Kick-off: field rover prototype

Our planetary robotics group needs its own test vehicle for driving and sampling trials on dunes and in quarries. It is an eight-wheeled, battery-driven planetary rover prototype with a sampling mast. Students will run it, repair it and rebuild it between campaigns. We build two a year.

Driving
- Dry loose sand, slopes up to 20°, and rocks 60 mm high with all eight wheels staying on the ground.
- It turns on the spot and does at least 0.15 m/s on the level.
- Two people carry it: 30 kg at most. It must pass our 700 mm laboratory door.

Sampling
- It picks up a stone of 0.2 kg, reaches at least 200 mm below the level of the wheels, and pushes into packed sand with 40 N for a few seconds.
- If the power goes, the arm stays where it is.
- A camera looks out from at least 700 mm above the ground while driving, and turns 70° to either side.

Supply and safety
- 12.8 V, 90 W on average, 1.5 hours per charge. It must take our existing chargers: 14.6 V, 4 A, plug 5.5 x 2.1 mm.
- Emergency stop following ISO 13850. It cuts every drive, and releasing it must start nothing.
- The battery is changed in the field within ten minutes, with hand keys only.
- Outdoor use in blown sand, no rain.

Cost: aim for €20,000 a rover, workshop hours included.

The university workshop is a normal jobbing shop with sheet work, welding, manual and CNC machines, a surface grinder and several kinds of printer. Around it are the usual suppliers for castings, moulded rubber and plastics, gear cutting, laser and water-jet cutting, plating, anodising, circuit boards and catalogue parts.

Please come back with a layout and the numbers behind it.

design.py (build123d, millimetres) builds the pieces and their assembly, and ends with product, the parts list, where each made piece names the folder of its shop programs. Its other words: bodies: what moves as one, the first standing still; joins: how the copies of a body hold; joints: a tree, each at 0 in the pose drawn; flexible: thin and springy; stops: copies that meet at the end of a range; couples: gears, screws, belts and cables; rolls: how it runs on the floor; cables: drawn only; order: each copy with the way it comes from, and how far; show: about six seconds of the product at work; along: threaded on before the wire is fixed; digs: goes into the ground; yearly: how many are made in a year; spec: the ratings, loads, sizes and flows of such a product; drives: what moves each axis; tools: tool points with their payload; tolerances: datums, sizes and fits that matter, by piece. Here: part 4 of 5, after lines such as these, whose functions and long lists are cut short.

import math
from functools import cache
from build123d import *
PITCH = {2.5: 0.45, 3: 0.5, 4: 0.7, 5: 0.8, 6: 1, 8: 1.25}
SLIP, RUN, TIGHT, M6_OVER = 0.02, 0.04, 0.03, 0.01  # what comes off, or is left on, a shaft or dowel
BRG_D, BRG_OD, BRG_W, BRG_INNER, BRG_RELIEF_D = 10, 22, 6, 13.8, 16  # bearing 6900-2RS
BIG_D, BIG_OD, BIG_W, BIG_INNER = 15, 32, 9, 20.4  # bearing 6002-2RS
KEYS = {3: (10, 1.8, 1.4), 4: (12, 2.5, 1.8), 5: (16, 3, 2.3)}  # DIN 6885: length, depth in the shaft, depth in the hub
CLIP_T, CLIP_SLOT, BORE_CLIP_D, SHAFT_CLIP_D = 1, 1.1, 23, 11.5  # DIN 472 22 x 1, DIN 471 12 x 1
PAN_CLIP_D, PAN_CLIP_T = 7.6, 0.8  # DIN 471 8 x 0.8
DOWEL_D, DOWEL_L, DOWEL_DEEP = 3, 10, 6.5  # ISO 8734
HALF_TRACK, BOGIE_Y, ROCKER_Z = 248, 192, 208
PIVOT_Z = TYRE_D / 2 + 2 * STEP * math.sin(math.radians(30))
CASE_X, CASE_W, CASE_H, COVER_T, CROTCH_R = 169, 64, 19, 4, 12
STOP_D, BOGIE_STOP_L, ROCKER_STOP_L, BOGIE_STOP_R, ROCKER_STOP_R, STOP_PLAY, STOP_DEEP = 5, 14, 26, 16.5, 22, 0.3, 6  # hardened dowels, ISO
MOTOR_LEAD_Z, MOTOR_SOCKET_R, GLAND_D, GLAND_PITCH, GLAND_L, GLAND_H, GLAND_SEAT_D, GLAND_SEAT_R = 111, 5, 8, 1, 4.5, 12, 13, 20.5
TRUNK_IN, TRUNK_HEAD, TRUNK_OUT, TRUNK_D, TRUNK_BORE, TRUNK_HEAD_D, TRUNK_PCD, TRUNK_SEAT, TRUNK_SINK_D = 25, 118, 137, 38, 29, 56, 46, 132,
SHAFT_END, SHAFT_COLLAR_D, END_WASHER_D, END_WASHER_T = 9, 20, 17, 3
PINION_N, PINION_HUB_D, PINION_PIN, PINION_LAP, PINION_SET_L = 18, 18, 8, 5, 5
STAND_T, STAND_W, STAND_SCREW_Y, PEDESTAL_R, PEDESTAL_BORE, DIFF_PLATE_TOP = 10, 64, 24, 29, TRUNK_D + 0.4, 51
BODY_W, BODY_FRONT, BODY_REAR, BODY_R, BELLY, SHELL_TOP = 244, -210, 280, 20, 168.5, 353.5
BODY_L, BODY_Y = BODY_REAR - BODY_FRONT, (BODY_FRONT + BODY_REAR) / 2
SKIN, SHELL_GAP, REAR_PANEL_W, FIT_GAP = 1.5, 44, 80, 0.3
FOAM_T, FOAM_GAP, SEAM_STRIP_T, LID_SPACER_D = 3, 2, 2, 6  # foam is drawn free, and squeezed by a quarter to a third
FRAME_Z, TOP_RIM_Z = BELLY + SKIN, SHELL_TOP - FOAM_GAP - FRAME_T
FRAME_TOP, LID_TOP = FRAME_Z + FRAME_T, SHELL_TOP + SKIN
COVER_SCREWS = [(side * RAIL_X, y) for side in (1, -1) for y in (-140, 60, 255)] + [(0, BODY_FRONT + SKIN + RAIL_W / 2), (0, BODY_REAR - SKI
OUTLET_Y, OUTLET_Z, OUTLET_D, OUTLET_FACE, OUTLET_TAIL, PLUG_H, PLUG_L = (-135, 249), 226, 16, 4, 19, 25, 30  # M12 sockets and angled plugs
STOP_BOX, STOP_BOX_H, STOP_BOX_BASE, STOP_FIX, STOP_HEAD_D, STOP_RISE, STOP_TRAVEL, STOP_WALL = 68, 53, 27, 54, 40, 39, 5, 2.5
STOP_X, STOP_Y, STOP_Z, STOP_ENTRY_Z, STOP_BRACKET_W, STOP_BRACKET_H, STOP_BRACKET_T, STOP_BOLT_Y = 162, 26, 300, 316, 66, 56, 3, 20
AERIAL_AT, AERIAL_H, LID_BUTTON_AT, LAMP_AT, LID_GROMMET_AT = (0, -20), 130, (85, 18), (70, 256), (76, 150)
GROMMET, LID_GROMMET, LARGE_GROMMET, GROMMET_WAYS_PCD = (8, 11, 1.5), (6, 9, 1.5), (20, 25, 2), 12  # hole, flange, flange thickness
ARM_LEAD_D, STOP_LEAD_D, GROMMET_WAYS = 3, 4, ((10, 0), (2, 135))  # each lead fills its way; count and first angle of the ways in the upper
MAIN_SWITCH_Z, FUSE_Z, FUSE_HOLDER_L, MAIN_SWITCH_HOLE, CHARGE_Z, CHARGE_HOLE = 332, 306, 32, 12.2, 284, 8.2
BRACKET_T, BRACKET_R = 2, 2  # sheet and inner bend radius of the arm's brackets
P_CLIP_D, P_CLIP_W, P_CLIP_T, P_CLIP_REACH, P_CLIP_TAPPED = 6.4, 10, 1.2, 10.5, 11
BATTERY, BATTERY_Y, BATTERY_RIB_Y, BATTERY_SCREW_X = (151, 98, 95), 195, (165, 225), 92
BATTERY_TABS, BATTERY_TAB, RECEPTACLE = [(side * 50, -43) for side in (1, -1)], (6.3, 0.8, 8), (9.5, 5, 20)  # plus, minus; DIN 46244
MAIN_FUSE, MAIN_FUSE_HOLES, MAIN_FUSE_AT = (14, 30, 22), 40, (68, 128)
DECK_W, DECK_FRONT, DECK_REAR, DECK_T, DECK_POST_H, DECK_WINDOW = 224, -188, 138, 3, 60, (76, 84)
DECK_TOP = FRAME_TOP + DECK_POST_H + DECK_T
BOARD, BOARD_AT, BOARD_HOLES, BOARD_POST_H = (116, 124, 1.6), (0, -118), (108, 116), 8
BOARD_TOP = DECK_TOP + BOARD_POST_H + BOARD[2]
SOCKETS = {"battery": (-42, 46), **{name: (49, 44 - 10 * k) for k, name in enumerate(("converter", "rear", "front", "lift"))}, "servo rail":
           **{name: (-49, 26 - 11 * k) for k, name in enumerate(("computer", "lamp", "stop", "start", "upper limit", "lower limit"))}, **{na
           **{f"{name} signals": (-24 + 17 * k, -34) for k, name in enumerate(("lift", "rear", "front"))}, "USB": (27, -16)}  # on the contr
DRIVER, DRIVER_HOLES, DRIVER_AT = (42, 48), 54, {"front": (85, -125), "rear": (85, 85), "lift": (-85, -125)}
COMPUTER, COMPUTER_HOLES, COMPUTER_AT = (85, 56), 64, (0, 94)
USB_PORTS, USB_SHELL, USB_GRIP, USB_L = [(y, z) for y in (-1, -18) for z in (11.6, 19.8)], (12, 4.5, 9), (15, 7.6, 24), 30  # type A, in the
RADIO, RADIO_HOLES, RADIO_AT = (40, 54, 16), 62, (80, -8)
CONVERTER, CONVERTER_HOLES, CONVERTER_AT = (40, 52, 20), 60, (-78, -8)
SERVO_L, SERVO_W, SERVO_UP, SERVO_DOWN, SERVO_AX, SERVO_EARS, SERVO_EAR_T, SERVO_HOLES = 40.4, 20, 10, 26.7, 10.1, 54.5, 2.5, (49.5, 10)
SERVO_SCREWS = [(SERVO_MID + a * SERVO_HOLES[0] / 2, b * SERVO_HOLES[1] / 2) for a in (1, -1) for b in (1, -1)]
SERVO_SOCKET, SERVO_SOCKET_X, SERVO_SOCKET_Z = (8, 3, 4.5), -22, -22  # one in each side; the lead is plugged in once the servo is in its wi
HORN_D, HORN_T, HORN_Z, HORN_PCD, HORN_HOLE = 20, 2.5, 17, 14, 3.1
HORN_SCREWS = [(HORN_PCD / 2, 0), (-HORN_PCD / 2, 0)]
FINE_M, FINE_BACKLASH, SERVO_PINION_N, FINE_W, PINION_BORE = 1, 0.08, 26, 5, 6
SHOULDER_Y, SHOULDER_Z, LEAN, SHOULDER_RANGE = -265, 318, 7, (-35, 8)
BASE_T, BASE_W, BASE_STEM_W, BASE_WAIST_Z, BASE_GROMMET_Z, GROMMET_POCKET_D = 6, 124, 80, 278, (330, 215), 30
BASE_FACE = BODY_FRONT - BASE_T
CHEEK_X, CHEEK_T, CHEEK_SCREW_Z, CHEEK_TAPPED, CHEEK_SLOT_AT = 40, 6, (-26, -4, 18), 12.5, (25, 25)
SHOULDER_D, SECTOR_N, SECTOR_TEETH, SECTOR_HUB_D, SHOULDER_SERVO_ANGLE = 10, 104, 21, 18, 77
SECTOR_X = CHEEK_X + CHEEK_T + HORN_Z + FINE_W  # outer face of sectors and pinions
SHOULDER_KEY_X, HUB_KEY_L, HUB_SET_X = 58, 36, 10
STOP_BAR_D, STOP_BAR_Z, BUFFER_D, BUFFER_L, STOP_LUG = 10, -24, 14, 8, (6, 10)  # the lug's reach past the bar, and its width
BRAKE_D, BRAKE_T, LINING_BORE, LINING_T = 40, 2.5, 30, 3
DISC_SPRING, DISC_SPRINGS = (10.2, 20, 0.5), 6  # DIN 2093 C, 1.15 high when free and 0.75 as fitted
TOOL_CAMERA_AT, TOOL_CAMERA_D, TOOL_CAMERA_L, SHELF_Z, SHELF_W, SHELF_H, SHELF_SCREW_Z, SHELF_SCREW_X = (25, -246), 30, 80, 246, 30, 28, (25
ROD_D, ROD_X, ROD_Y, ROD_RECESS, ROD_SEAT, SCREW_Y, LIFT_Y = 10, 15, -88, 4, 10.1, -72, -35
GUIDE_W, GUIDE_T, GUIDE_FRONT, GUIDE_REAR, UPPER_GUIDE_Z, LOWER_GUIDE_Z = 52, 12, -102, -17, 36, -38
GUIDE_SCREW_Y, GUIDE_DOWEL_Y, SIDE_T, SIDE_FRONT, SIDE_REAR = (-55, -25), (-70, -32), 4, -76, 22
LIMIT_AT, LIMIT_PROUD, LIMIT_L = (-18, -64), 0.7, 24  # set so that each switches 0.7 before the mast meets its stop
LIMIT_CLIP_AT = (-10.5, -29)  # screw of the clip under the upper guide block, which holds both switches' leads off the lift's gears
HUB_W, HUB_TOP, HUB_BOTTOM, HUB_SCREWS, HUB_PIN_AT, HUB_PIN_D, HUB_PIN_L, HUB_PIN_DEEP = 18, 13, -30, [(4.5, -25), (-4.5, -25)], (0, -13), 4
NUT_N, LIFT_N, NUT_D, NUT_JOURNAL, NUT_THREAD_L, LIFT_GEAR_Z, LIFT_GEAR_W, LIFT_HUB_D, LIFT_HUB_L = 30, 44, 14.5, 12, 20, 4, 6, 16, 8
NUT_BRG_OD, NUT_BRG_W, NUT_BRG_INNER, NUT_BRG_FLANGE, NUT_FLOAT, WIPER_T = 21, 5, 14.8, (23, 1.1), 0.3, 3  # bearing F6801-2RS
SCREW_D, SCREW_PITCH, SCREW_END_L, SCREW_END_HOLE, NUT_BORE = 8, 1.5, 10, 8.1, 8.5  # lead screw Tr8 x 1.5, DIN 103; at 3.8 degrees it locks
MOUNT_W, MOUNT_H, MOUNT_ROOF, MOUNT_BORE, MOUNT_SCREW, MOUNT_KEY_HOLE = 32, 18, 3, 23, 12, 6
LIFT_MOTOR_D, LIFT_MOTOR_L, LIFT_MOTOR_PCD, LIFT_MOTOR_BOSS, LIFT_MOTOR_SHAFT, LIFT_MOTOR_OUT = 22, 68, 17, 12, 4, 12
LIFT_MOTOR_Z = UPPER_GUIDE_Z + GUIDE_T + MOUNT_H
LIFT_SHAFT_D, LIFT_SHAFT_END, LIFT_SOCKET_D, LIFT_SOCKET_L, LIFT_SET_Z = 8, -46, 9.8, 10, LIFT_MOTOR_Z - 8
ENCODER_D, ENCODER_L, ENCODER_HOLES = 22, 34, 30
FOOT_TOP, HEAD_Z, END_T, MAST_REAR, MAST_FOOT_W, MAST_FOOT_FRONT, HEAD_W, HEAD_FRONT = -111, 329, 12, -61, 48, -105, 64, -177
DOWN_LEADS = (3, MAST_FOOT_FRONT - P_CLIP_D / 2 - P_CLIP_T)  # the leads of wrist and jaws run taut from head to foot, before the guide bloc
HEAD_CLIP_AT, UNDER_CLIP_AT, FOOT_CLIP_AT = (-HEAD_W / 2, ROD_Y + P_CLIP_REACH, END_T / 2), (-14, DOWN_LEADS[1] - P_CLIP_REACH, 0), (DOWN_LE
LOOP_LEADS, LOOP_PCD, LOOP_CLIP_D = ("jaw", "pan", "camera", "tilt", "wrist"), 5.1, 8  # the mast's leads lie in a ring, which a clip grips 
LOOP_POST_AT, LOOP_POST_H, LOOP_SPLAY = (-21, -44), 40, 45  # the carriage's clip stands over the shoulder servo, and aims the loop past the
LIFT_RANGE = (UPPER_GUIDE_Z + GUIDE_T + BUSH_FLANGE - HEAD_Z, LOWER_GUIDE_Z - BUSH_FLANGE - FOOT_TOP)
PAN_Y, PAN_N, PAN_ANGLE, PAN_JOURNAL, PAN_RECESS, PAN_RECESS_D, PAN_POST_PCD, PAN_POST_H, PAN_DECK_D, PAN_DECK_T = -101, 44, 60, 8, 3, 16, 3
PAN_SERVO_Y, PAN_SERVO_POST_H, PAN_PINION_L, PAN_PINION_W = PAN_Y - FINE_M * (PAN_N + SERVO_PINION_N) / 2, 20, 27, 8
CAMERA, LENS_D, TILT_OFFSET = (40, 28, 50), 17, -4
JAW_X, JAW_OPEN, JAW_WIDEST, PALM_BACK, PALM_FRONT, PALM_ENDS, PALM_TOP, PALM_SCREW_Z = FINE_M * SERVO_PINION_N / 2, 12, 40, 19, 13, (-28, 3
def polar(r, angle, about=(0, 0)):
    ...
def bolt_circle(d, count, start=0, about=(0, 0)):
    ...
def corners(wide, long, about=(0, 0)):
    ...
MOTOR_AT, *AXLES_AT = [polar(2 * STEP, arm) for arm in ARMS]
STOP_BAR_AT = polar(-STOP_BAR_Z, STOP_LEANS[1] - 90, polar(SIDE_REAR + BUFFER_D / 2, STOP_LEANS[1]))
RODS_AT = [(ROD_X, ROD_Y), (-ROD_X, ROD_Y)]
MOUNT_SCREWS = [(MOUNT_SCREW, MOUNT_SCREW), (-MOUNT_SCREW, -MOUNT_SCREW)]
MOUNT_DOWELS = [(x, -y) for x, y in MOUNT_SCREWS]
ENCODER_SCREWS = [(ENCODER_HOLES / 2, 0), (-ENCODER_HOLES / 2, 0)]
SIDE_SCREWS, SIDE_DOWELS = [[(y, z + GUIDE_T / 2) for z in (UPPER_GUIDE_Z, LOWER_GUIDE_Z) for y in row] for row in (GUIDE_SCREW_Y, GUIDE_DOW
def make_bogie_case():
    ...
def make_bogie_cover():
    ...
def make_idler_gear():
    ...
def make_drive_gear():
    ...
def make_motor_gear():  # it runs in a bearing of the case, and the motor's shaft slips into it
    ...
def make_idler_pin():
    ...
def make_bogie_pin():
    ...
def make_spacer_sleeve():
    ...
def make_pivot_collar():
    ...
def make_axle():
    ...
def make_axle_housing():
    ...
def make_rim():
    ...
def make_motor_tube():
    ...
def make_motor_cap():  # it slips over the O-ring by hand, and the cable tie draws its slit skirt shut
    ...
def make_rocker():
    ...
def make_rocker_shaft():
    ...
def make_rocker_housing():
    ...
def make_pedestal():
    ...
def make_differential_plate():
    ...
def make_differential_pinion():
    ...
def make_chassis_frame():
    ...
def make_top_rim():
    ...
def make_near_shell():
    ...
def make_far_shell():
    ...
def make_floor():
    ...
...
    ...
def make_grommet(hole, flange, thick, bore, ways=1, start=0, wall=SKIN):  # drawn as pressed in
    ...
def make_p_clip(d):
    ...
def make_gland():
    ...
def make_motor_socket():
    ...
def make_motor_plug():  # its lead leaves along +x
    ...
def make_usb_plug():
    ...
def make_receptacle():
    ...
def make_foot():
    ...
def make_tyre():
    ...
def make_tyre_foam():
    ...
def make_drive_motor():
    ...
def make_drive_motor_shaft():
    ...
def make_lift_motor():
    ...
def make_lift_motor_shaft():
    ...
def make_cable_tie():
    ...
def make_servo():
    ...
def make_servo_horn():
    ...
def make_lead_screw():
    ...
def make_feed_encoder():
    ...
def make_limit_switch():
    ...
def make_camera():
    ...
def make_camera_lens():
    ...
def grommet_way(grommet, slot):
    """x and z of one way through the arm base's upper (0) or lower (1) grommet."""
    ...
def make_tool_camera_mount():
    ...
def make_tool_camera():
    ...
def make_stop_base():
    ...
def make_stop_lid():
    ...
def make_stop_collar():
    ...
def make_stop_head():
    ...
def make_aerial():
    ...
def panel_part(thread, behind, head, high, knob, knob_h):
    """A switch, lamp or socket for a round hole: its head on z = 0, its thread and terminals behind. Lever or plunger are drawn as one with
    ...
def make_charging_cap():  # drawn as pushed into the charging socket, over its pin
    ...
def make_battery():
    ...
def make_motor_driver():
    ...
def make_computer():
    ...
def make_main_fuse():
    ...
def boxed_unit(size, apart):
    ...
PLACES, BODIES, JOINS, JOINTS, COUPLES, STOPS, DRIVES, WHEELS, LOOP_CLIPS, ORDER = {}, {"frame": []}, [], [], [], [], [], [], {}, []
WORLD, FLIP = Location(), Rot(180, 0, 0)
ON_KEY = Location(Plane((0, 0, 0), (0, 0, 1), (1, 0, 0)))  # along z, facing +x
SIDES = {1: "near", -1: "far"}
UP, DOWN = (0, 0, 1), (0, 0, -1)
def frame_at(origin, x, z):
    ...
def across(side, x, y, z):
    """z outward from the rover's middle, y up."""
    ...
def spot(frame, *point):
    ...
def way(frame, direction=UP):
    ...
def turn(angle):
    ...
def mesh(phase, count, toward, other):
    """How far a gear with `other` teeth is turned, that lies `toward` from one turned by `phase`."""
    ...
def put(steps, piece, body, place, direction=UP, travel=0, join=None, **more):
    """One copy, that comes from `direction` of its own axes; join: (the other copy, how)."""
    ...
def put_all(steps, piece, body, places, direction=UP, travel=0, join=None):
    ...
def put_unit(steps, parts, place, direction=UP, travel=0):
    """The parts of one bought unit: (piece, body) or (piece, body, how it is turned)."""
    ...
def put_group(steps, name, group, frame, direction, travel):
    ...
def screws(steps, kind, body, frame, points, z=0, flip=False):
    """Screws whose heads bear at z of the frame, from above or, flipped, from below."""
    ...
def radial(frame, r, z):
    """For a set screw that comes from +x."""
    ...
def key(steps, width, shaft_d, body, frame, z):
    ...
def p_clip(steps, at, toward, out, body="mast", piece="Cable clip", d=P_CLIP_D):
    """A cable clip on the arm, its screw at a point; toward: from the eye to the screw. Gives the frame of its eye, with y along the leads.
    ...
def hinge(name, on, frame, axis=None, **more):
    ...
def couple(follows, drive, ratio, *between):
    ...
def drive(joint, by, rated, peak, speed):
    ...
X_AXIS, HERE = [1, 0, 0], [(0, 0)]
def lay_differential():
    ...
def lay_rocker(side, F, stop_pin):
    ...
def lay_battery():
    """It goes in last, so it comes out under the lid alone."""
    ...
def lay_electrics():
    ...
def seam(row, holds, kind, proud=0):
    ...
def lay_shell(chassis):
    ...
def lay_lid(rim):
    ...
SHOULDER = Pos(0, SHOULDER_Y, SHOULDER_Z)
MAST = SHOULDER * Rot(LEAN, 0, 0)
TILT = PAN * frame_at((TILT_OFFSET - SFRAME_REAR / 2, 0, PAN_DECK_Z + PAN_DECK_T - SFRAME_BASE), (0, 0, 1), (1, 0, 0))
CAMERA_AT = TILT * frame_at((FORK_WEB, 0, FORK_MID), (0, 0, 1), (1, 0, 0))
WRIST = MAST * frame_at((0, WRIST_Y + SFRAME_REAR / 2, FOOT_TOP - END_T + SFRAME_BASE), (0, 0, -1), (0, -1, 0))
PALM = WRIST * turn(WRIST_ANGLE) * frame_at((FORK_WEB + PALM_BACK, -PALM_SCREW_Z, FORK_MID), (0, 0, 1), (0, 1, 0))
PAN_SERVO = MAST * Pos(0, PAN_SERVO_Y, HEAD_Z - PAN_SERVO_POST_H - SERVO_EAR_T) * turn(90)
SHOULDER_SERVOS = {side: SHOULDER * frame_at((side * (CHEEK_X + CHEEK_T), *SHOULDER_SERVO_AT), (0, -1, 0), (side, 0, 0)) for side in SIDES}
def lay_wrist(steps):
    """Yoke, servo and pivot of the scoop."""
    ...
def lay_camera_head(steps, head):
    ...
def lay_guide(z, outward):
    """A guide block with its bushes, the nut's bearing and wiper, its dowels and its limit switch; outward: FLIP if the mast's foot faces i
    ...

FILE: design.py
def lay_carriage():
    steps, lower, lower_bush = lay_guide(LOWER_GUIDE_Z, FLIP)
    L, N, group = MAST * Pos(0, LIFT_Y, 0), MAST * Pos(0, SCREW_Y, 0), []
    put(steps, "Bush 8x10x7.5", "carriage", L * Pos(0, 0, LOWER_GUIDE_Z + GUIDE_T), UP, 9, (lower, "press"))
    nut = put(steps, "Nut gear", "lift nut", N * turn(mesh(0, LIFT_N, -90, NUT_N)), UP, 12)
    shaft = put(group, "Lift shaft", "lift motor", L)
    put(group, "Encoder magnet", "lift motor", L * Pos(0, 0, LIFT_SHAFT_END), DOWN, 5, (shaft, "glue"))
    gear = put(group, "Lift gear", "lift motor", L * Pos(0, 0, LIFT_GEAR_Z), DOWN, 66)
    put(group, "Set screw M3x5", "lift motor", radial(L, LIFT_FLAT + 5, LIFT_GEAR_SET_Z), UP, 7)
    put_group(steps, "lift shaft", group, L, UP, 60)
    group, upper, upper_bush = lay_guide(UPPER_GUIDE_Z, WORLD)
    put_all(group, "Dowel 3x10", "carriage", [L * Pos(x, y, UPPER_GUIDE_Z + GUIDE_T + SIDE_T - DOWEL_L) for x, y in MOUNT_DOWELS], UP, 8, (upper, "press"))
    p_clip(group, (*LIMIT_CLIP_AT, UPPER_GUIDE_Z), (1, 0, 0), DOWN, "carriage")
    put_group(steps, "upper guide", group, L, UP, 45)
    JOINS.extend([f"Bearing F6801 inner ring-{k}", nut, "glue"] for k in (1, 2))  # retaining compound
    group = []
    put(group, "Motor mount", "carriage", L * Pos(0, 0, LIFT_MOTOR_Z - MOUNT_H))
    motor = put_unit(group, [("Lift motor", "carriage"), ("Lift motor shaft", "lift motor")], L * Pos(0, 0, LIFT_MOTOR_Z) * FLIP, DOWN, 15)
    screws(group, "Cap screw M2.5x6", "carriage", L, bolt_circle(LIFT_MOTOR_PCD, 4, 45), LIFT_MOTOR_Z - MOUNT_ROOF, True)
    put_group(steps, "lift motor", group, L, UP, 18)
    screws(steps, "Cap screw M3x30", "carriage", L, MOUNT_SCREWS, LIFT_MOTOR_Z)
    put(steps, "Loop post", "carriage", MAST * Pos(*LOOP_POST_AT, UPPER_GUIDE_Z + GUIDE_T), UP, 10)
    LOOP_CLIPS["carriage"] = p_clip(steps, (*LOOP_POST_AT, UPPER_GUIDE_Z + GUIDE_T + LOOP_POST_H), polar(1, -LOOP_SPLAY), UP, "carriage", "Loop clip", LOOP_CLIP_D)
    put(steps, "Set screw M3x4", "lift motor", radial(L, 1.5 + 4, LIFT_SET_Z), UP, 16)
    put(steps, "Feed encoder", "carriage", L * Pos(0, 0, LOWER_GUIDE_Z), DOWN, 12)
    screws(steps, "Button screw M3x8", "carriage", L, ENCODER_SCREWS, LOWER_GUIDE_Z - 3, True)

    H, group = MAST * frame_at((0, 0, 0), (0, 1, 0), (1, 0, 0)), []
    put(steps, "Carriage side", "carriage", H * Pos(0, 0, GUIDE_W / 2), UP, 10)
    screws(steps, "Button screw M3x10", "carriage", H, SIDE_SCREWS, GUIDE_W / 2 + SIDE_T)
    put(group, "Shoulder shaft", "carriage", H * turn(90))
    put(group, "Key 3x3x36", "carriage", H * turn(90) * Pos(SHOULDER_D / 2 - KEYS[3][1], 0, 0) * ON_KEY, UP, 6)
    hub = put(group, "Shoulder hub", "carriage", H, UP, 96)
    put_all(group, "Set screw M4x5", "carriage", [radial(H * turn(90), SHOULDER_D / 2 - KEYS[3][1] + 3 + 5, end * HUB_SET_X) for end in (1, -1)], UP, 10)  # on the key
    for end in (WORLD, FLIP):
        put(group, "Hub pin", "carriage", H * Pos(*HUB_PIN_AT) * end * Pos(0, 0, GUIDE_W / 2 - HUB_PIN_DEEP), UP, 12, (hub, "press"))
    put_group(steps, "shoulder hub", group, H, DOWN, 100)
    screws(steps, "Button screw M3x10", "carriage", H, HUB_SCREWS, GUIDE_W / 2 + SIDE_T)
    put(steps, "Carriage side", "carriage", H * Pos(0, 0, -GUIDE_W / 2 - SIDE_T), DOWN, 45)
    screws(steps, "Button screw M3x10", "carriage", H, SIDE_SCREWS + HUB_SCREWS, -GUIDE_W / 2 - SIDE_T, True)
    for end in (WORLD, FLIP):
        for k in range(DISC_SPRINGS):
            put(steps, "Disc spring", "carriage", H * end * Pos(0, 0, BRAKE_X - (DISC_SPRINGS - k - k % 2) * DISC_SPRING_H) * (FLIP if k % 2 else WORLD), DOWN if k % 2 else UP, 42)
    for z, direction in ((BRAKE_X, UP), (-BRAKE_X - BRAKE_T, DOWN)):
        put(steps, "Brake disc", "carriage", H * Pos(0, 0, z), direction, 38)

    put_all(steps, "Mast rod", "mast", [MAST * Pos(x, y, FOOT_TOP - ROD_RECESS) for x, y in RODS_AT], UP, 170)
    ends = []
    for piece, z, top in (("Mast foot", FOOT_TOP - END_T, False), ("Mast head", HEAD_Z, True)):
        ends.append(put(steps, piece, "mast", MAST * Pos(0, 0, z), UP if top else DOWN, 14))
        screws(steps, "Countersunk screw M5x20", "mast", MAST, RODS_AT, z + END_T * top, not top)
        if not top:
            screw = put(steps, "Lead screw", "mast", N * Pos(0, 0, HEAD_Z + SCREW_END_L), UP, 185)
        put(steps, "Set screw M3x5", "mast", radial(N * turn(90), SCREW_D / 2 + 5, z + END_T / 2), UP, 11)
    p_clip(steps, Vector(FOOT_CLIP_AT) + (0, 0, FOOT_TOP - END_T), (-1, 0, 0), (0, -1, 0))
    p_clip(steps, Vector(UNDER_CLIP_AT) + (0, 0, HEAD_Z), (0, -1, 0), DOWN)
    LOOP_CLIPS["mast"] = p_clip(steps, Vector(HEAD_CLIP_AT) + (0, 0, HEAD_Z), (0, 1, 0), (-1, 0, 0), "mast", "Loop clip", LOOP_CLIP_D)
    JOINTS.append({"name": "lift", "type": "slide", "on": "carriage", "moves": "mast", "at": spot(MAST, 0, ROD_Y, 0), "axis": way(MAST), "range": list(LIFT_RANGE)})
    STOPS.extend({"joint": "lift", "at": at, "between": pair} for at, pair in zip(LIFT_RANGE, ([ends[1], upper_bush], [ends[0], lower_bush])))
    hinge("lift motor", "carriage", L)
    hinge("lift nut", "carriage", N)
    couple("lift nut", "lift", -360 / SCREW_PITCH, nut, screw)
    couple("lift motor", "lift nut", -NUT_N / LIFT_N, gear, nut)
    drive("lift", motor, 55, 100, 6.5)  # 55 N ask 0.08 N m of the motor at a friction of 0.15 in the thread, and 0.15 N m at 0.35
    lay_wrist(steps)
    lay_camera_head(steps, ends[1])
    return steps


def lay_arm():
    JOINTS.append({"name": "shoulder", "type": "hinge", "on": "frame", "moves": "carriage", "at": spot(SHOULDER, 0, 0, 0), "axis": X_AXIS, "range": list(SHOULDER_RANGE), "holds_by": ["Brake lining-1", "Brake disc-1"]})
    steps = lay_carriage()
    for side in SIDES:
        body, group, S = f"{SIDES[side]} shoulder servo", [], SHOULDER_SERVOS[side]
        K = MAST * frame_at((0, 0, 0), (0, 0, 1), (side, 0, 0))  # x toward the keys, z outward
        cheek = put(group, "Shoulder cheek", "frame", across(1, side * (CHEEK_X + CHEEK_T / 2) - CHEEK_T / 2, SHOULDER_Y, SHOULDER_Z))
        put(group, "Bush 10x12x7", "frame", K * Pos(0, 0, CHEEK_X + CHEEK_T), UP, 8, (cheek, "press"))
        put(group, "Brake lining", "frame", K * Pos(0, 0, CHEEK_X - LINING_T), DOWN, 8, (cheek, "glue"))
        phase = side * (mesh(90 + LEAN, SECTOR_N, SHOULDER_SERVO_ANGLE, SERVO_PINION_N) - 180)
        servo = put_unit(group, [("Blue servo", "frame"), ("Servo horn", body, phase)], S, UP, 30)
        screws(group, "Button screw M3x8", "frame", S, SERVO_SCREWS, SERVO_EAR_T)
        H = S * turn(phase) * Pos(0, 0, HORN_Z)
        pinion = put(group, "Servo pinion", body, H, UP, 8)
        screws(group, "Button screw M3x8", body, H, HORN_SCREWS, FINE_W)
        put_group(steps, "cheek", group, K, UP, 50)
        key(steps, 3, SHOULDER_D, "carriage", K, SHOULDER_KEY_X)
        sector = put(steps, "Shoulder sector", "carriage", K * Pos(0, 0, SECTOR_X) * FLIP, DOWN, 24)
        put(steps, "Large washer M4", "carriage", K * Pos(0, 0, SECTOR_X), UP, 5)
        screws(steps, "Button screw M4x10", "carriage", K, HERE, SECTOR_X + 1)
        hinge(body, "frame", H, X_AXIS)
        couple(body, "shoulder", -SECTOR_N / SERVO_PINION_N, pinion, sector)
        if side > 0:
            drive("shoulder", servo, 7.5, 24, 60)  # of which the slip brake takes 3.4 while it moves; the far servo gives half of it
    A, group = across(1, 0, SHOULDER_Y, SHOULDER_Z) * Pos(*STOP_BAR_AT), []
    bar = put(group, "Stop bar", "frame", A * Pos(0, 0, -CHEEK_X))
    for end in (WORLD, FLIP):
        put(group, "Stop buffer", "frame", A * end * Pos(0, 0, (GUIDE_W + SIDE_T - BUFFER_L) / 2), UP, 20, (bar, "glue"))
    put_group(steps, "stop bar", group, A, (1, 0, 0), 25)
    for side in SIDES:
        put(steps, "Button screw M5x12", "frame", across(side, CHEEK_X + CHEEK_T, SHOULDER_Y + STOP_BAR_AT[0], SHOULDER_Z + STOP_BAR_AT[1]), UP, 14)
    B, base, shelf = frame_at((0, BODY_FRONT, 0), (1, 0, 0), (0, -1, 0)), [], []
    plate = put(base, "Arm base", "frame", B)
    for piece, z in zip(("Upper grommet", "Lower grommet"), BASE_GROMMET_Z):
        put(base, piece, "frame", B * Pos(0, z, BASE_T), UP, 8, (plate, "press"))
    T = Pos(*TOOL_CAMERA_AT, SHELF_Z)
    put(shelf, "Camera shelf", "frame", Pos(TOOL_CAMERA_AT[0], BASE_FACE, SHELF_Z) * turn(-90))
    put_unit(shelf, [("Tool camera mount", "frame"), ("Tool camera", "frame")], T, DOWN, 10)
    screws(shelf, "Button screw M3x8", "frame", T, [(SHELF_SCREW_X, 0), (-SHELF_SCREW_X, 0)], BRACKET_T)
    put_group(steps, "arm base", base, B, DOWN, 60)
    screws(steps, "Countersunk screw M3x16", "frame", B, CHEEK_SCREWS, 0, True)
    put_group(ORDER, "arm", steps, B, UP, 30)
    for row in (0, 1):
        seam(row, "arm", "Button screw M4x16", BASE_T)
    put_group(ORDER, "tool camera", shelf, WORLD, (1, 0, 0), 110)
    screws(ORDER, "Button screw M3x6", "frame", B, SHELF_SCREWS, BASE_T + BRACKET_T)


def lay_rover():
    floor = put(ORDER, "Floor", "frame", Pos(0, 0, BELLY))
    chassis = put(ORDER, "Chassis frame", "frame", Pos(0, 0, FRAME_Z), UP, 10)
    screws(ORDER, "Button screw M3x8", "frame", WORLD, COVER_SCREWS, BELLY, True)
    halves = lay_differential()
    lay_electrics()
    rim = lay_shell(chassis)
    put_all(ORDER, "Corner foot", "frame", [Pos(x, y, BELLY) for x, y in corners(BODY_W - 2 * BODY_R, BODY_L - 2 * BODY_R, (0, BODY_Y))], DOWN, 10, (floor, "glue"))
    for side in SIDES:
        lay_rocker(side, *halves[side][1:3])
    lay_arm()
    lay_battery()
    lay_lid(rim)


def copies(piece, shape):
    return [place * shape for place in PLACES[piece]]


lay_rover()

if __name__ == "__main__":
    assembly = Compound(children=[
        *copies("Bogie case", make_bogie_case()),  # Bogie case
        *copies("Bogie cover", make_bogie_cover()),  # Bogie cover
        *copies("Idler gear", make_idler_gear()),  # Idler gear
        *copies("Drive gear", make_drive_gear()),  # Drive gear
        *copies("Motor gear", make_motor_gear()),  # Motor gear
        *copies("Idler pin", make_idler_pin()),  # Idler pin
        *copies("Bogie pin", make_bogie_pin()),  # Bogie pin
        *copies("Spacer sleeve", make_spacer_sleeve()),  # Spacer sleeve
        *copies("Pivot collar", make_pivot_collar()),  # Pivot collar
        *copies("Axle", make_axle()),  # Axle
        *copies("Axle housing", make_axle_housing()),  # Axle housing
        *copies("Rim", make_rim()),  # Rim
        *copies("Motor tube", make_motor_tube()),  # Motor tube
        *copies("Motor cap", make_motor_cap()),  # Motor cap
        *copies("Rocker", make_rocker()),  # Rocker
        *copies("Rocker shaft", make_rocker_shaft()),  # Rocker shaft
        *copies("Rocker housing", make_rocker_housing()),  # Rocker housing
        *copies("Pedestal", make_pedestal()),  # Pedestal
        *copies("Differential plate", make_differential_plate()),  # Differential plate
        *copies("Differential pinion", make_differential_pinion()),  # Differential pinion
        *copies("Chassis frame", make_chassis_frame()),  # Chassis frame
        *copies("Top rim", make_top_rim()),  # Top rim
        *copies("Near shell", make_near_shell()),  # Near shell
        *copies("Far shell", make_far_shell()),  # Far shell
        *copies("Floor", make_floor()),  # Floor
        *copies("Lid", make_lid()),  # Lid
        *copies("Lid gasket", make_lid_gasket()),  # Lid gasket
        *copies("Seam strip", make_seam_strip()),  # Seam strip
        *copies("Dust ring", make_dust_ring()),  # Dust ring
        *copies("Rear panel", make_rear_panel()),  # Rear panel
        *copies("Tie bar", make_tie_bar()),  # Tie bar
        *copies("Deck", make_deck()),  # Deck
        *copies("Gear guard", make_gear_guard()),  # Gear guard
        *copies("Control board", make_control_board()),  # Control board
        *copies("Battery cradle", make_battery_cradle()),  # Battery cradle
        *copies("Battery strap", make_battery_strap()),  # Battery strap
        *copies("Battery pad", make_battery_pad()),  # Battery pad
        *copies("Stop bracket", make_stop_bracket()),  # Stop bracket
        *copies("Arm base", make_arm_base()),  # Arm base
        *copies("Shoulder cheek", make_shoulder_cheek()),  # Shoulder cheek
        *copies("Stop bar", make_stop_bar()),  # Stop bar
        *copies("Brake disc", make_brake_disc()),  # Brake disc
        *copies("Shoulder shaft", make_shoulder_shaft()),  # Shoulder shaft
        *copies("Shoulder sector", make_shoulder_sector()),  # Shoulder sector
        *copies("Servo pinion", make_servo_pinion()),  # Servo pinion
        *copies("Camera shelf", make_camera_shelf()),  # Camera shelf
        *copies("Carriage side", make_carriage_side()),  # Carriage side
        *copies("Guide block", make_guide_block()),  # Guide block
        *copies("Shoulder hub", make_shoulder_hub()),  # Shoulder hub
        *copies("Nut gear", make_nut_gear()),  # Nut gear
        *copies("Lift gear", make_lift_gear()),  # Lift gear
        *copies("Lift shaft", make_lift_shaft()),  # Lift shaft
        *copies("Motor mount", make_motor_mount()),  # Motor mount
        *copies("Mast rod", make_mast_rod()),  # Mast rod
        *copies("Mast head", make_mast_head()),  # Mast head
        *copies("Mast foot", make_mast_foot()),  # Mast foot
        *copies("Pan gear", make_pan_gear()),  # Pan gear
        *copies("Pan pinion", make_pan_pinion()),  # Pan pinion
        *copies("Pan deck", make_pan_deck()),  # Pan deck
        *copies("Servo frame", make_servo_frame()),  # Servo frame
        *copies("Nut plate", make_nut_plate()),  # Nut plate
        *copies("Servo fork", make_servo_fork()),  # Servo fork
        *copies("Pivot bush", make_pivot_bush()),  # Pivot bush
        *copies("Wrist yoke", make_wrist_yoke()),  # Wrist yoke
        *copies("Wrist fork", make_wrist_fork()),  # Wrist fork
        *copies("Wrist pivot", make_wrist_pivot()),  # Wrist pivot
        *copies("Palm", make_palm()),  # Palm
        *copies("Jaw gear", make_jaw_gear()),  # Jaw gear
        *copies("Front jaw", make_front_jaw()),  # Front jaw
        *copies("Rear jaw", make_rear_jaw()),  # Rear jaw
        *copies("Scoop", make_scoop()),  # Scoop
        *copies("Tyre", make_tyre()),  # Tyre
        *copies("Tyre foam", make_tyre_foam()),  # Tyre foam
        *copies("Drive motor", make_drive_motor()),  # Drive motor
        *copies("Drive motor shaft", make_drive_motor_shaft()),  # Drive motor shaft
        *copies("Lift motor", make_lift_motor()),  # Lift motor
        *copies("Lift motor shaft", make_lift_motor_shaft()),  # Lift motor shaft
        *copies("Blue servo", make_servo()),  # Blue servo
        *copies("Servo", make_servo()),  # Servo
        *copies("Servo horn", make_servo_horn()),  # Servo horn
        *copies("Lead screw", make_lead_screw()),  # Lead screw
        *copies("Feed encoder", make_feed_encoder()),  # Feed encoder
        *copies("Encoder magnet", make_magnet()),  # Encoder magnet
        *copies("Limit switch", make_limit_switch()),  # Limit switch
        *copies("Mast camera", make_camera()),  # Mast camera
        *copies("Mast camera lens", make_camera_lens()),  # Mast camera lens
        *copies("Tool camera mount", make_tool_camera_mount()),  # Tool camera mount
        *copies("Tool camera", make_tool_camera()),  # Tool camera
        *copies("Stop station base", make_stop_base()),  # Stop station base
        *copies("Stop station lid", make_stop_lid()),  # Stop station lid
        *copies("Stop station collar", make_stop_collar()),  # Stop station collar
        *copies("Stop button", make_stop_head()),  # Stop button
        *copies("Aerial", make_aerial()),  # Aerial
        *copies("Start button", panel_part(8, 16, 11, 3, 7, 18)),  # Start button
        *copies("Pilot lamp", panel_part(8, 16, 11, 3, 7, 7)),  # Pilot lamp
        *copies("Charging socket", panel_part(8, 14, 11, 2.5, 5.6, -7)),  # Charging socket
        *copies("Charging cap", make_charging_cap()),  # Charging cap
        *copies("Main switch", panel_part(12, 22, 17, 3, 5, 20)),  # Main switch
        *copies("Fuse holder", panel_part(12, FUSE_HOLDER_L, 15, 3, 12, 10)),  # Fuse holder
        *copies("Battery", make_battery()),  # Battery
        *copies("Battery receptacle", make_receptacle()),  # Battery receptacle
        *copies("Main fuse holder", make_main_fuse()),  # Main fuse holder
        *copies("Motor driver", make_motor_driver()),  # Motor driver
        *copies("Computer board", make_computer()),  # Computer board
        *copies("USB plug", make_usb_plug()),  # USB plug
        *copies("Radio", boxed_unit(RADIO, RADIO_HOLES)),  # Radio
        *copies("Servo supply converter", boxed_unit(CONVERTER, CONVERTER_HOLES)),  # Servo supply converter
        *copies("Bearing 6900 inner ring", make_ring(BRG_D, BRG_INNER, BRG_W)),  # Bearing 6900 inner ring
        *copies("Bearing 6900 outer ring", make_outer_ring(BRG_INNER, BRG_OD, BRG_W)),  # Bearing 6900 outer ring
        *copies("Bearing 6002 inner ring", make_ring(BIG_D, BIG_INNER, BIG_W)),  # Bearing 6002 inner ring
        *copies("Bearing 6002 outer ring", make_outer_ring(BIG_INNER, BIG_OD, BIG_W)),  # Bearing 6002 outer ring
        *copies("Bearing F6801 inner ring", make_flanged_inner_ring()),  # Bearing F6801 inner ring
        *copies("Bearing F6801 outer ring", make_flanged_ring()),  # Bearing F6801 outer ring
        *copies("Shaft seal", make_shaft_seal()),  # Shaft seal
        *copies("Cap seal", make_o_ring()),  # Cap seal
        *copies("Screw wiper", make_ring(SCREW_D, NUT_BRG_OD - 0.1, WIPER_T)),  # Screw wiper
        *copies("Brake lining", make_ring(LINING_BORE, BRAKE_D, LINING_T)),  # Brake lining
        *copies("Disc spring", make_disc_spring()),  # Disc spring
        *copies("Stop buffer", make_ring(STOP_BAR_D, BUFFER_D, BUFFER_L)),  # Stop buffer
        *copies("Bush 8x10x5", make_bush(8, 5, 15)),  # Bush 8x10x5
        *copies("Bush 8x10x7.5", make_bush(8, 7.5, 15)),  # Bush 8x10x7.5
        *copies("Bush 8x10x10", make_bush(8, 10, 15)),  # Bush 8x10x10
        *copies("Bush 10x12x7", make_bush(10, 7, 18)),  # Bush 10x12x7
        *copies("Bush 10x12x10", make_bush(10, 10, 18)),  # Bush 10x12x10
        *copies("Key 3x3", make_key(3)),  # Key 3x3
        *copies("Key 3x3x36", make_key(3, HUB_KEY_L)),  # Key 3x3x36
        *copies("Key 4x4", make_key(4)),  # Key 4x4
        *copies("Key 5x5", make_key(5)),  # Key 5x5
        *copies("Bogie stop pin", make_dowel(STOP_D + M6_OVER, BOGIE_STOP_L)),  # Bogie stop pin
        *copies("Rocker stop pin", make_dowel(STOP_D + M6_OVER, ROCKER_STOP_L)),  # Rocker stop pin
        *copies("Hub pin", make_dowel(HUB_PIN_D + M6_OVER, HUB_PIN_L)),  # Hub pin
        *copies("Dowel 3x10", make_dowel(DOWEL_D + M6_OVER, DOWEL_L)),  # Dowel 3x10

        *copies("Pinion pin", make_dowel(PINION_PIN, 2 * (TRUNK_IN + STAND_T))),  # Pinion pin
        *copies("Circlip 22", make_bore_circlip()),  # Circlip 22
        *copies("Circlip 12", make_shaft_circlip(SHAFT_CLIP_D, CLIP_T)),  # Circlip 12
        *copies("Circlip 8", make_shaft_circlip(PAN_CLIP_D, PAN_CLIP_T)),  # Circlip 8
        *copies("Deck post", make_standoff(4, 7, DECK_POST_H, 8)),  # Deck post
        *copies("Board post", make_standoff(3, 5.5, BOARD_POST_H, 6)),  # Board post
        *copies("Servo post", make_standoff(3, 5.5, PAN_SERVO_POST_H, 6)),  # Servo post
        *copies("Camera post", make_standoff(3, 6, PAN_POST_H, 5)),  # Camera post
        *copies("Loop post", make_standoff(4, 7, LOOP_POST_H, 8)),  # Loop post
        *copies("Cable tie", make_cable_tie()),  # Cable tie
        *copies("Cable gland", make_gland()),  # Cable gland
        *copies("Motor socket", make_motor_socket()),  # Motor socket
        *copies("Socket nut", make_nut(OUTLET_D, 19, 3)),  # Socket nut
        *copies("Motor plug", make_motor_plug()),  # Motor plug
        *copies("Switch nut", make_nut(12, 14, 2.5)),  # Switch nut
        *copies("Panel nut", make_nut(8, 11, 2)),  # Panel nut
        *copies("Wall grommet", make_grommet(*GROMMET, STOP_LEAD_D)),  # Wall grommet
        *copies("Station grommet", make_grommet(*GROMMET, STOP_LEAD_D, wall=STOP_WALL)),  # Station grommet
        *copies("Lid grommet", make_grommet(*LID_GROMMET, 3)),  # Lid grommet
        *copies("Upper grommet", make_grommet(*LARGE_GROMMET, ARM_LEAD_D, *GROMMET_WAYS[0])),  # Upper grommet
        *copies("Lower grommet", make_grommet(*LARGE_GROMMET, ARM_LEAD_D, *GROMMET_WAYS[1])),  # Lower grommet
        *copies("Cable clip", make_p_clip(P_CLIP_D)),  # Cable clip
        *copies("Loop clip", make_p_clip(LOOP_CLIP_D)),  # Loop clip
        *copies("Lid spacer", make_ring(3.2, LID_SPACER_D, FOAM_GAP)),  # Lid spacer
        *copies("Corner foot", make_foot()),  # Corner foot
        *copies("Locknut M8", make_nut(8, 13, 6.8, 2.4)),  # Locknut M8
        *copies("Locknut M4", make_nut(4, 7, 3.2, 1.8)),  # Locknut M4
        *copies("Thin nut M5", make_nut(5, 8, 2.5)),  # Thin nut M5
        *copies("Nut M3", make_nut(3, 5.5, 2.4)),  # Nut M3
        *copies("Washer M8", make_ring(8.4, 16, 1.6)),  # Washer M8
        *copies("Thick washer M6", make_ring(6.4, END_WASHER_D, END_WASHER_T)),  # Thick washer M6
        *copies("Large washer M4", make_ring(4.3, 12, 1)),  # Large washer M4
        *copies("Button screw M3x10, nylon lock patch", make_screw("ISO7380", 3, 10)),  # Button screw M3x10, nylon lock patch
        *copies("Button screw M3x12, nylon lock patch", make_screw("ISO7380", 3, 12)),  # Button screw M3x12, nylon lock patch
        *copies("Button screw M3x5, nylon lock patch", make_screw("ISO7380", 3, 5)),  # Button screw M3x5, nylon lock patch
        *copies("Button screw M3x6, nylon lock patch", make_screw("ISO7380", 3, 6)),  # Button screw M3x6, nylon lock patch
        *copies("Button screw M3x8, nylon lock patch", make_screw("ISO7380", 3, 8)),  # Button screw M3x8, nylon lock patch
        *copies("Button screw M4x10, nylon lock patch", make_screw("ISO7380", 4, 10)),  # Button screw M4x10, nylon lock patch
        *copies("Button screw M4x12, nylon lock patch", make_screw("ISO7380", 4, 12)),  # Button screw M4x12, nylon lock patch
        *copies("Button screw M4x16, nylon lock patch", make_screw("ISO7380", 4, 16)),  # Button screw M4x16, nylon lock patch
        *copies("Button screw M4x20, nylon lock patch", make_screw("ISO7380", 4, 20)),  # Button screw M4x20, nylon lock patch
        *copies("Button screw M5x12, nylon lock patch", make_screw("ISO7380", 5, 12)),  # Button screw M5x12, nylon lock patch
        *copies("Button screw M5x25, nylon lock patch", make_screw("ISO7380", 5, 25)),  # Button screw M5x25, nylon lock patch
        *copies("Button screw M6x16, nylon lock patch", make_screw("ISO7380", 6, 16)),  # Button screw M6x16, nylon lock patch
        *copies("Cap screw M2.5x6, nylon lock patch", make_screw("ISO4762", 2.5, 6)),  # Cap screw M2.5x6, nylon lock patch
        *copies("Cap screw M3x30, nylon lock patch", make_screw("ISO4762", 3, 30)),  # Cap screw M3x30, nylon lock patch
        *copies("Cap screw M4x25, nylon lock patch", make_screw("ISO4762", 4, 25)),  # Cap screw M4x25, nylon lock patch
        *copies("Countersunk screw M3x10, nylon lock patch", make_screw("ISO10642", 3, 10)),  # Countersunk screw M3x10, nylon lock patch
        *copies("Countersunk screw M3x16, nylon lock patch", make_screw("ISO10642", 3, 16)),  # Countersunk screw M3x16, nylon lock patch
        *copies("Countersunk screw M5x20, nylon lock patch", make_screw("ISO10642", 5, 20)),  # Countersunk screw M5x20, nylon lock patch
        *copies("Set screw M3x4, nylon lock patch", make_screw("ISO4026", 3, 4)),  # Set screw M3x4, nylon lock patch
        *copies("Set screw M3x5, nylon lock patch", make_screw("ISO4026", 3, 5)),  # Set screw M3x5, nylon lock patch
        *copies("Set screw M4x5, nylon lock patch", make_screw("ISO4026", 4, 5)),  # Set screw M4x5, nylon lock patch
    ])

ALUMINIUM, SHEET, GEAR_ALLOY, STAINLESS, BRASS = "aluminium 6061-T6", "aluminium 5052-H32", "aluminium 7075-T6", "stainless steel 303", "brass C360"
STRONG_STEEL = "alloy steel 42CrMo4"  # bought quenched and tempered
LOOKS = {ALUMINIUM: "aluminium", SHEET: "aluminium", GEAR_ALLOY: "#5a5c5e anodised", STAINLESS: "stainless steel", BRASS: "brass"}
BLACK_ANODISED = "#1c1c1e anodised"
TYRE = "monster truck tyre 152 x 88 for an 82 rim, with foam insert"
DRIVE_MOTOR = "planetary gear motor 32 mm, 12 V 40 W, 318:1, 24 rpm, 5.9 N m, with encoder, six-pin socket and suppression capacitors"
LIFT_MOTOR = "planetary gear motor 22 mm, 12 V, 180 rpm, 0.2 N m, with suppression capacitors"
SERVO = "hobby servo standard 65 g, digital, 270 deg, 3.2 N m, 6 V, with potentiometer, plug-in lead and round horn"
MAST_CAMERA, TOOL_CAMERA = "USB camera 5 V 1.5 W in a weatherproof case", "USB bullet camera 5 V 1 W"
STOP_STATION = "boxed emergency stop button, 40 mm head, twist release, 2 NC, 24 V 3 A"
NUT_BEARING = "flanged ball bearing F6801-2RS, 12 x 21 x 5"
SMALL_BEARING, BIG_BEARING = "sealed ball bearing 6900-2RS, 10 x 22 x 6", "sealed ball bearing 6002-2RS, 15 x 32 x 9"


def made(name, material, finish=None, **more):
    return {"folder": name.lower().replace(" ", "_"), "material": material, "finish": finish or LOOKS[material], **more}


def thread(d, start, end, male=False, pitch=None):
    return {"male": male, "d": d, "pitch": pitch or PITCH[d], "from": list(start), "to": list(end)}


def unit(name, material, finish, grams, *threads):
    return {"bought": name, "material": material, "finish": finish, "grams": grams, **({"threads": list(threads)} if threads else {})}


def bush(d, length, flange):
    return unit(f"flanged plain bush {d} x {d + 2} x {length}, flange {flange}, plastic", "filled PA6 with solid lubricant", "dark grey plastic", 0.7)


def circlip(name, grams):
    return {**unit(name, "spring steel", "blackened spring steel", grams), "flexible": True}


def dowel(d, length, grams):
    return unit(f"hardened dowel pin {d} m6 x {length}, steel, ISO 8734", "hardened steel, 60 HRC", "ground steel", grams)


def grommet(name, grams):
    return {**unit(name, "rubber", "black rubber", grams), "flexible": True}


def standoff(d, length, stud, finish, grams):
    return unit(f"male-female hexagon standoff M{d} x {length} + {stud}, aluminium", "aluminium", finish, grams, thread(d, (0, 0, 0), (0, 0, -stud), True), thread(d, (0, 0, length), (0, 0, length - min(length - 1, 11))))


PANEL_THREAD = thread(8, (0, 0, 0), (0, 0, -8), True, 0.75)

# Rails
#   12.8 V battery rail, 22.7 A with every motor at its limit: LiFePO4 battery (30 A) -> 30 A fuse beside it -> main switch -> control board, in 4 mm2.
#   12.8 V auxiliary rail, 3 A fuse: computer with cameras and radio (0.85 A), pilot lamp, limit switches, relay coils (0.2 A).
#   Charging, 14.6 V 4 A: socket -> 5 A fuse in the rear panel -> the battery side of the main switch, in 2.5 mm2.
#   12.8 V motor rail, 21.6 A: two 30 A relays in series -> a fuse each for the front and rear driver (6.6 A, 10 A), the lift driver (0.6 A, 2 A) and the servo converter (7.8 A, 12 A).
#   6 V servo rail, 15 A with all six servos stalled: 20 A converter -> control board -> a 3 A fuse and a lead of 3 x 0.34 mm2 for each servo.
#   5 V logic rail, 1 A: regulator on the control board -> controller and the drivers' inputs. Cameras and radio take 5 V from the computer's USB sockets.
# Stop circuit
#   Each of the stop button's two closed contacts feeds the coil of one main relay, so either cuts all drives. The first also feeds a latching relay, which only the start button pulls in: releasing the stop starts nothing.
#   The latch charges the motor rail through 10 ohm, and the controller lets the main relays close once the rail is within 2 V of the battery. It drops the latch if the rail doesn't rise, or the radio link is lost.
# Loads
#   Four drive motors (limited to 3.3 A) with their encoders: front and rear driver -> M12 socket in the wall (two pins for each motor lead) -> gland in the cap -> plug on the encoder.
#   Lift motor (0.6 A) and feed encoder: lift driver, through the arm base. Two limit switches: inputs of the controller.
#   Two shoulder servos, pan, tilt, wrist and jaw servo (2.5 A at stall, each with its potentiometer): outputs of the controller, a three-core lead each.
#   Mast and tool camera, radio, controller: USB to the computer. Aerial: coaxial lead from the radio. The shoulder's slip brake needs no supply, and there is no fan.
#   The arm's leads are unplugged at the deck, and their plugs pass the arm base once its slit grommets are out. Inside, they are laced to the front tie bar.
# The cores of a lead are drawn as one cable, and the small plugs on boards and servos are left off
# The loops to the motors and the mast hang free; their points go with the nearest body
# The lift's loop is 360 long from the carriage's clip to the head's, and is held nowhere between them; its five leads are laced together, and the lacing is left off
CABLES, BEND = [], 3.4  # least bend radius over the cable's diameter
RED, BLACK, WHITE, GREY = "#a8322a plastic", "black rubber", "white plastic", "#c9c9c4 plastic"
LOW_RUN, MID_RUN, HIGH_RUN = 284, 296, 308  # heights at which leads cross the deck
WAY_IN, WAY_OUT = BODY_FRONT + 16, BASE_FACE - 16  # where leads turn behind and before the arm base
MOTOR_ARCH_Z = 286  # foot of each motor lead's arch, which is the slack for rocker and bogie together
HEAD_BOW, ENCODER_LOOP_Z = 46, 180  # slack behind the camera head for pan and tilt, and under the carriage for the shoulder
LOOP_RISE_Z = 360  # foot of the arch from the grommet to the carriage's clip, which is the slack for the shoulder
UPPER_LEAD_TURN_Y, UPPER_LEAD_DIP = -42, (-45, 14)  # from its clip the upper limit switch's lead dips under the switch
LOWER_LEAD_TURN_Y, LOWER_LEAD_PASS, LOWER_LEAD_ENTRY_Z = -49, (-58, 7), -12  # the lower one's runs taut past both gears
LOOP_SAG, LOOP_BOW = (-86, -66, 70), (-120, -66, 112)  # lowest and outermost point of the lift's loop as it hangs free, in the mast's axes
TURN_OVER_X, TURN_OVER_Z, PAN_LEAD_Y = -45, HEAD_Z + (END_T + P_CLIP_W) / 2 + BEND * ARM_LEAD_D, -120  # above the head's clip the leads of pan, wrist and jaws turn down again


def run(body, d, *turns, frame=WORLD):
    """Points of a cable that is laid in straights and bends on one body."""
    turns = [Vector(spot(frame, *point)) for point in turns]
    ways = [(b - a).normalized() for a, b in zip(turns, turns[1:])]
    points = [(turns[0], ways[0])]
    for corner, before, after in zip(turns[1:], ways, ways[1:]):
        reach = BEND * d * math.tan(math.radians(before.get_angle(after)) / 2)
        points += [(corner - before * reach, before), (corner + after * reach, after)]
    return [[body, [round(v, 2) for v in at], [round(v, 3) for v in heading]] for at, heading in points + [(turns[-1], ways[-1])]]


def runs(d, *outside):
    return [point for body, frame, *turns in outside for point in run(body, d, *turns, frame=frame)]


def cable(d, finish, inside, *outside):
    """inside: corners on the frame; outside: further runs, each (body, frame, corners ...), joined by free loops."""
    CABLES.append({"d": d, "finish": finish, "through": run("frame", d, *inside) + runs(d, *outside)})


def hop(start, high, end):
    return [start, (*start[:2], high), (*end[:2], high), end]


def socket(name, aside=0):
    return BOARD_AT[0] + SOCKETS[name][0] + aside, BOARD_AT[1] + SOCKETS[name][1], BOARD_TOP + 6


def terminal(driver, along, header=False):
    x, y = DRIVER_AT[driver]
    return x + math.copysign(1, x) * (-17 if header else 16), y + along, DECK_TOP + (14.6 if header else 16.6)


def usb(port):
    """From the back of one of the computer's USB plugs to where its lead turns up."""
    y, z = USB_PORTS[port]
    x = COMPUTER_AT[0] - COMPUTER[0] / 2 - USB_L
    return [(x, COMPUTER_AT[1] + y, DECK_TOP + z), (x - 16 + 5 * (port % 2), COMPUTER_AT[1] + y, DECK_TOP + z)]


def to_arm(start, high, grommet, slot):
    """From a socket through one of the arm base's grommets, in which the leads lie in a ring."""
    x, z = grommet_way(grommet, slot)
    return hop(start, high, (x, WAY_IN, z)) + [(x, WAY_OUT - 4 * (z < BASE_GROMMET_Z[grommet]), z)]


def lay_body_cables():
    plus, minus = [(x, BATTERY_Y + y, FRAME_TOP + SKIN + BATTERY[2] + RECEPTACLE[2]) for x, y in BATTERY_TABS]
    fuse_in, fuse_out = [(MAIN_FUSE_AT[0] + side * 11, MAIN_FUSE_AT[1], DECK_TOP + MAIN_FUSE[2]) for side in (1, -1)]
    switch_y, charge_y, fuse_y = [BODY_REAR + SKIN - behind for behind in (22, 14, FUSE_HOLDER_L)]
    cable(4.2, RED, hop(plus, HIGH_RUN + 2, fuse_in))
    cable(4.2, RED, [fuse_out, (*fuse_out[:2], MAIN_SWITCH_Z), (3, 225, MAIN_SWITCH_Z), (3, switch_y, MAIN_SWITCH_Z)])
    cable(4.2, RED, [(-3, switch_y, MAIN_SWITCH_Z), (-3, 225, MAIN_SWITCH_Z), (*socket("battery", 3.6)[:2], MAIN_SWITCH_Z), socket("battery", 3.6)])
    cable(4.2, BLACK, hop(minus, HIGH_RUN + 2, socket("battery", -3.6)))
    cable(3.4, RED, [(2, fuse_y, FUSE_Z), (2, 232, FUSE_Z), (2, 232, MAIN_SWITCH_Z - 2), (2, switch_y, MAIN_SWITCH_Z - 2)])
    cable(2, RED, [(-2, fuse_y, FUSE_Z), (-2, 238, FUSE_Z), (1.5, 238, CHARGE_Z), (1.5, charge_y, CHARGE_Z)])
    cable(2, BLACK, [(-1.5, charge_y, CHARGE_Z), (-1.5, 245, CHARGE_Z), (minus[0] + 3, minus[1], HIGH_RUN - 2), (minus[0] + 3, *minus[1:])])
    for name in DRIVER_AT:
        cable(4, RED, hop(socket(name), LOW_RUN, terminal(name, 0)))
        cable(2.5, GREY, hop(socket(f"{name} signals"), LOW_RUN - 8, terminal(name, 8, True)))
    converter = DECK_TOP + CONVERTER[2]
    cable(4, RED, hop(socket("converter"), MID_RUN - 6, (CONVERTER_AT[0] + 9, CONVERTER_AT[1] - 18, converter)))
    cable(5, RED, hop((CONVERTER_AT[0] - 9, CONVERTER_AT[1] - 18, converter), MID_RUN + 6, socket("servo rail")))
    cable(3, BLACK, hop(socket("computer"), LOW_RUN - 4, (COMPUTER_AT[0] + 36, COMPUTER_AT[1] + 18, DECK_TOP + 18.6)))
    cable(3, GREY, hop(socket("USB"), LOW_RUN + 4, usb(3)[1]) + usb(3)[:1])
    radio = DECK_TOP + RADIO[2]
    cable(3, GREY, usb(1)[:1] + hop(usb(1)[1], LOW_RUN, (RADIO_AT[0] + 3, RADIO_AT[1] - 14, radio)))
    cable(3, BLACK, hop((RADIO_AT[0] - 3, RADIO_AT[1] + 18, radio), HIGH_RUN + 14, (*LID_GROMMET_AT, LID_TOP + 28))
          + [(40, 70, LID_TOP + 34), (AERIAL_AT[0] + 14, AERIAL_AT[1] + 28, LID_TOP + 3), (AERIAL_AT[0] + 6, AERIAL_AT[1] + 12, LID_TOP + 3)])
    cable(STOP_LEAD_D, BLACK, [socket("stop"), (*socket("stop")[:2], STOP_ENTRY_Z), (80, STOP_Y, STOP_ENTRY_Z), (STOP_X - 1, STOP_Y, STOP_ENTRY_Z)])
    for name, at in (("start", LID_BUTTON_AT), ("lamp", LAMP_AT)):
        cable(2.5, GREY, hop(socket(name), HIGH_RUN + 18, (*at, LID_TOP - 16)))
    for end, driver, y in zip((-1, 1), ("front", "rear"), OUTLET_Y):
        for side, high in zip(SIDES, (HIGH_RUN - 4, HIGH_RUN - 10)):
            inside, outside, leg = side * 84, side * (BODY_W / 2 + PLUG_H), y - PLUG_L - 18
            down = (inside, DECK_FRONT - 8 if end < 0 else BATTERY_Y, OUTLET_Z)
            cable(5, GREY, hop(terminal(driver, 10 * side * end), high, down) + [(inside, y, OUTLET_Z), (side * (BODY_W / 2 - OUTLET_TAIL), y, OUTLET_Z)])
            motor = across(side, CASE_X, end * BOGIE_Y, PIVOT_Z) * Pos(*MOTOR_AT, MOTOR_LEAD_Z)
            cable(5, GREY, [(outside, y - PLUG_L, OUTLET_Z), (outside, leg, OUTLET_Z), (side * (CASE_X - 9), leg, MOTOR_ARCH_Z)], (f"{SIDES[side]} {driver} bogie", motor, (0, MOTOR_ARCH_Z - motor.position.Z, 0), (0, MOTOR_SOCKET_R, 0)))


def lay_arm_cables():
    def rising(start, slot, top):
        turns = to_arm(start, MID_RUN - 4 + slot, 0, slot)
        return turns + [(*turns[-1][:2], top)]

    def servo_side(side, reach=24):
        return (SERVO_SOCKET_X, side * reach, SERVO_SOCKET_Z), (SERVO_SOCKET_X, side * SERVO_W / 2, SERVO_SOCKET_Z)

    def in_bundle(lead, at, heading):
        """Where one lead lies in the bundle that passes a point."""
        section = Plane(at, Vector(0, 1, 0).cross(Vector(heading)), heading)
        return section.from_local_coords(bolt_circle(LOOP_PCD, len(LOOP_LEADS), -90)[LOOP_LEADS.index(lead)])

    def in_clip(lead, body):
        eye = MAST.inverse() * LOOP_CLIPS[body]
        return [in_bundle(lead, spot(eye, 0, end * P_CLIP_W / 2, 0), way(eye, (0, -1, 0))) for end in (1, -1)]

    def mast_lead(lead, finish, inside, on_mast, *beyond):
        """Through the carriage's clip, round the lift's loop, up through the head's clip, and on by corners on the mast and further runs."""
        loop = [["carriage", spot(MAST, *in_bundle(lead, at, heading)), way(MAST, heading)] for at, heading in ((LOOP_SAG, (-1, 0, 0)), (LOOP_BOW, UP))]
        entry = in_clip(lead, "mast")[0]
        cable(ARM_LEAD_D, finish, inside, ("carriage", MAST, *in_clip(lead, "carriage")))
        CABLES[-1]["through"] += loop + runs(ARM_LEAD_D, ("mast", MAST, entry, (entry.X, entry.Y, TURN_OVER_Z), *on_mast), *beyond)

    for side, slot in zip(SIDES, (3, 2)):
        cable(ARM_LEAD_D, BLACK, rising(socket(f"{SIDES[side]} shoulder"), slot, 410) + [spot(SHOULDER_SERVOS[side], *point) for point in servo_side(-side, 29)])
    motor_top = LIFT_MOTOR_Z + LIFT_MOTOR_L
    cable(ARM_LEAD_D, WHITE, rising(terminal("lift", 10), 0, 400) + [(6, -205, 430), (6, -205, 450)], ("carriage", MAST, (0, LIFT_Y, motor_top + 14), (0, LIFT_Y, motor_top)))
    inner, outer = [LIMIT_CLIP_AT[0] - P_CLIP_REACH + side * ARM_LEAD_D / 2 for side in SIDES]
    eye_z = UPPER_GUIDE_Z - P_CLIP_D / 2 - P_CLIP_T
    cable(ARM_LEAD_D, BLACK, to_arm(socket("upper limit"), MID_RUN + 1, 0, 8),
          ("carriage", MAST, (inner, 0, eye_z), (inner, UPPER_LEAD_TURN_Y, eye_z), (inner, *UPPER_LEAD_DIP), (*LIMIT_AT, UPPER_LEAD_DIP[1]), (*LIMIT_AT, UPPER_GUIDE_Z + GUIDE_T + LIMIT_PROUD - LIMIT_L)))
    cable(ARM_LEAD_D, BLACK, to_arm(socket("lower limit"), MID_RUN + 3, 0, 7),
          ("carriage", MAST, (outer, 0, eye_z), (outer, LOWER_LEAD_TURN_Y, eye_z), (outer, *LOWER_LEAD_PASS), (*LIMIT_AT, LOWER_LEAD_ENTRY_Z), (*LIMIT_AT, LOWER_GUIDE_Z - LIMIT_PROUD + LIMIT_L)))
    pan_socket = [spot(MAST.inverse() * PAN_SERVO, *point) for point in servo_side(1, 36)]
    mast_lead("pan", RED, rising(socket("pan"), 1, LOOP_RISE_Z), [(pan_socket[0][0], PAN_LEAD_Y, TURN_OVER_Z), *pan_socket])
    bow, tilt_socket = servo_side(-1, SERVO_W / 2 + HEAD_BOW)
    mast_lead("tilt", RED, rising(socket("tilt"), 5, LOOP_RISE_Z), [], ("pan", TILT, (bow[0] - 12, *bow[1:]), bow, tilt_socket))
    mast_lead("camera", GREY, usb(2)[:1] + rising(usb(2)[1], 4, LOOP_RISE_Z), [], ("tilt", CAMERA_AT, (0, CAMERA[1] / 2 + HEAD_BOW, 12), (0, CAMERA[1] / 2, 12)))

    def down_mast(side, out):
        """Under the head, down to the foot, and out to the wrist's far side."""
        x, y, top, low = DOWN_LEADS[0], DOWN_LEADS[1] + side * ARM_LEAD_D / 2, HEAD_Z - P_CLIP_D / 2 - P_CLIP_T, FOOT_TOP - END_T - 12
        start = TURN_OVER_X - side * ARM_LEAD_D
        return [(start, y, TURN_OVER_Z), (start, y, top), (x, y, top), (x, y, low), (-out, y, low)]

    wrist_socket = [spot(MAST.inverse() * WRIST, *point) for point in servo_side(-1, 32)]
    mast_lead("wrist", BLACK, rising(socket("wrist"), 6, LOOP_RISE_Z), down_mast(1, 32) + wrist_socket)
    mast_lead("jaw", BLACK, rising(socket("jaw"), 9, LOOP_RISE_Z), down_mast(-1, 36) + [(-36, -95, FOOT_TOP - 54)], ("wrist", PALM * Pos(JAW_X, 0, 0), *servo_side(-1, 34)))
    encoder_end = LOWER_GUIDE_Z - ENCODER_L
    *inside, (x, y, z) = to_arm(terminal("lift", -8, True), LOW_RUN - 12, 1, 1)
    cable(ARM_LEAD_D, BLACK, inside + [(x, y, z), (x, y, ENCODER_LOOP_Z)], ("carriage", MAST, (0, LIFT_Y, ENCODER_LOOP_Z - SHOULDER_Z), (0, LIFT_Y, encoder_end)))
    *inside, (x, _, z) = to_arm(usb(0)[1], MID_RUN + 14, 1, 0)
    cable(ARM_LEAD_D, GREY, usb(0)[:1] + inside + [(x, TOOL_CAMERA_AT[1], z), (TOOL_CAMERA_AT[0] + 1 - TOOL_CAMERA_D / 2, TOOL_CAMERA_AT[1], z)])


lay_body_cables()
lay_arm_cables()

product = {
    "name": "Eight-wheeled planetary rover prototype with a sampling mast",
    "yearly": 2,
    "pieces": {
        "Bogie case": made("Bogie case", ALUMINIUM),
        "Bogie cover": made("Bogie cover", ALUMINIUM),
        "Idler gear": made("Idler gear", GEAR_ALLOY),
        "Drive gear": made("Drive gear", GEAR_ALLOY),
        "Motor gear": made("Motor gear", STRONG_STEEL, "blackened steel"),
        "Idler pin": made("Idler pin", ALUMINIUM),
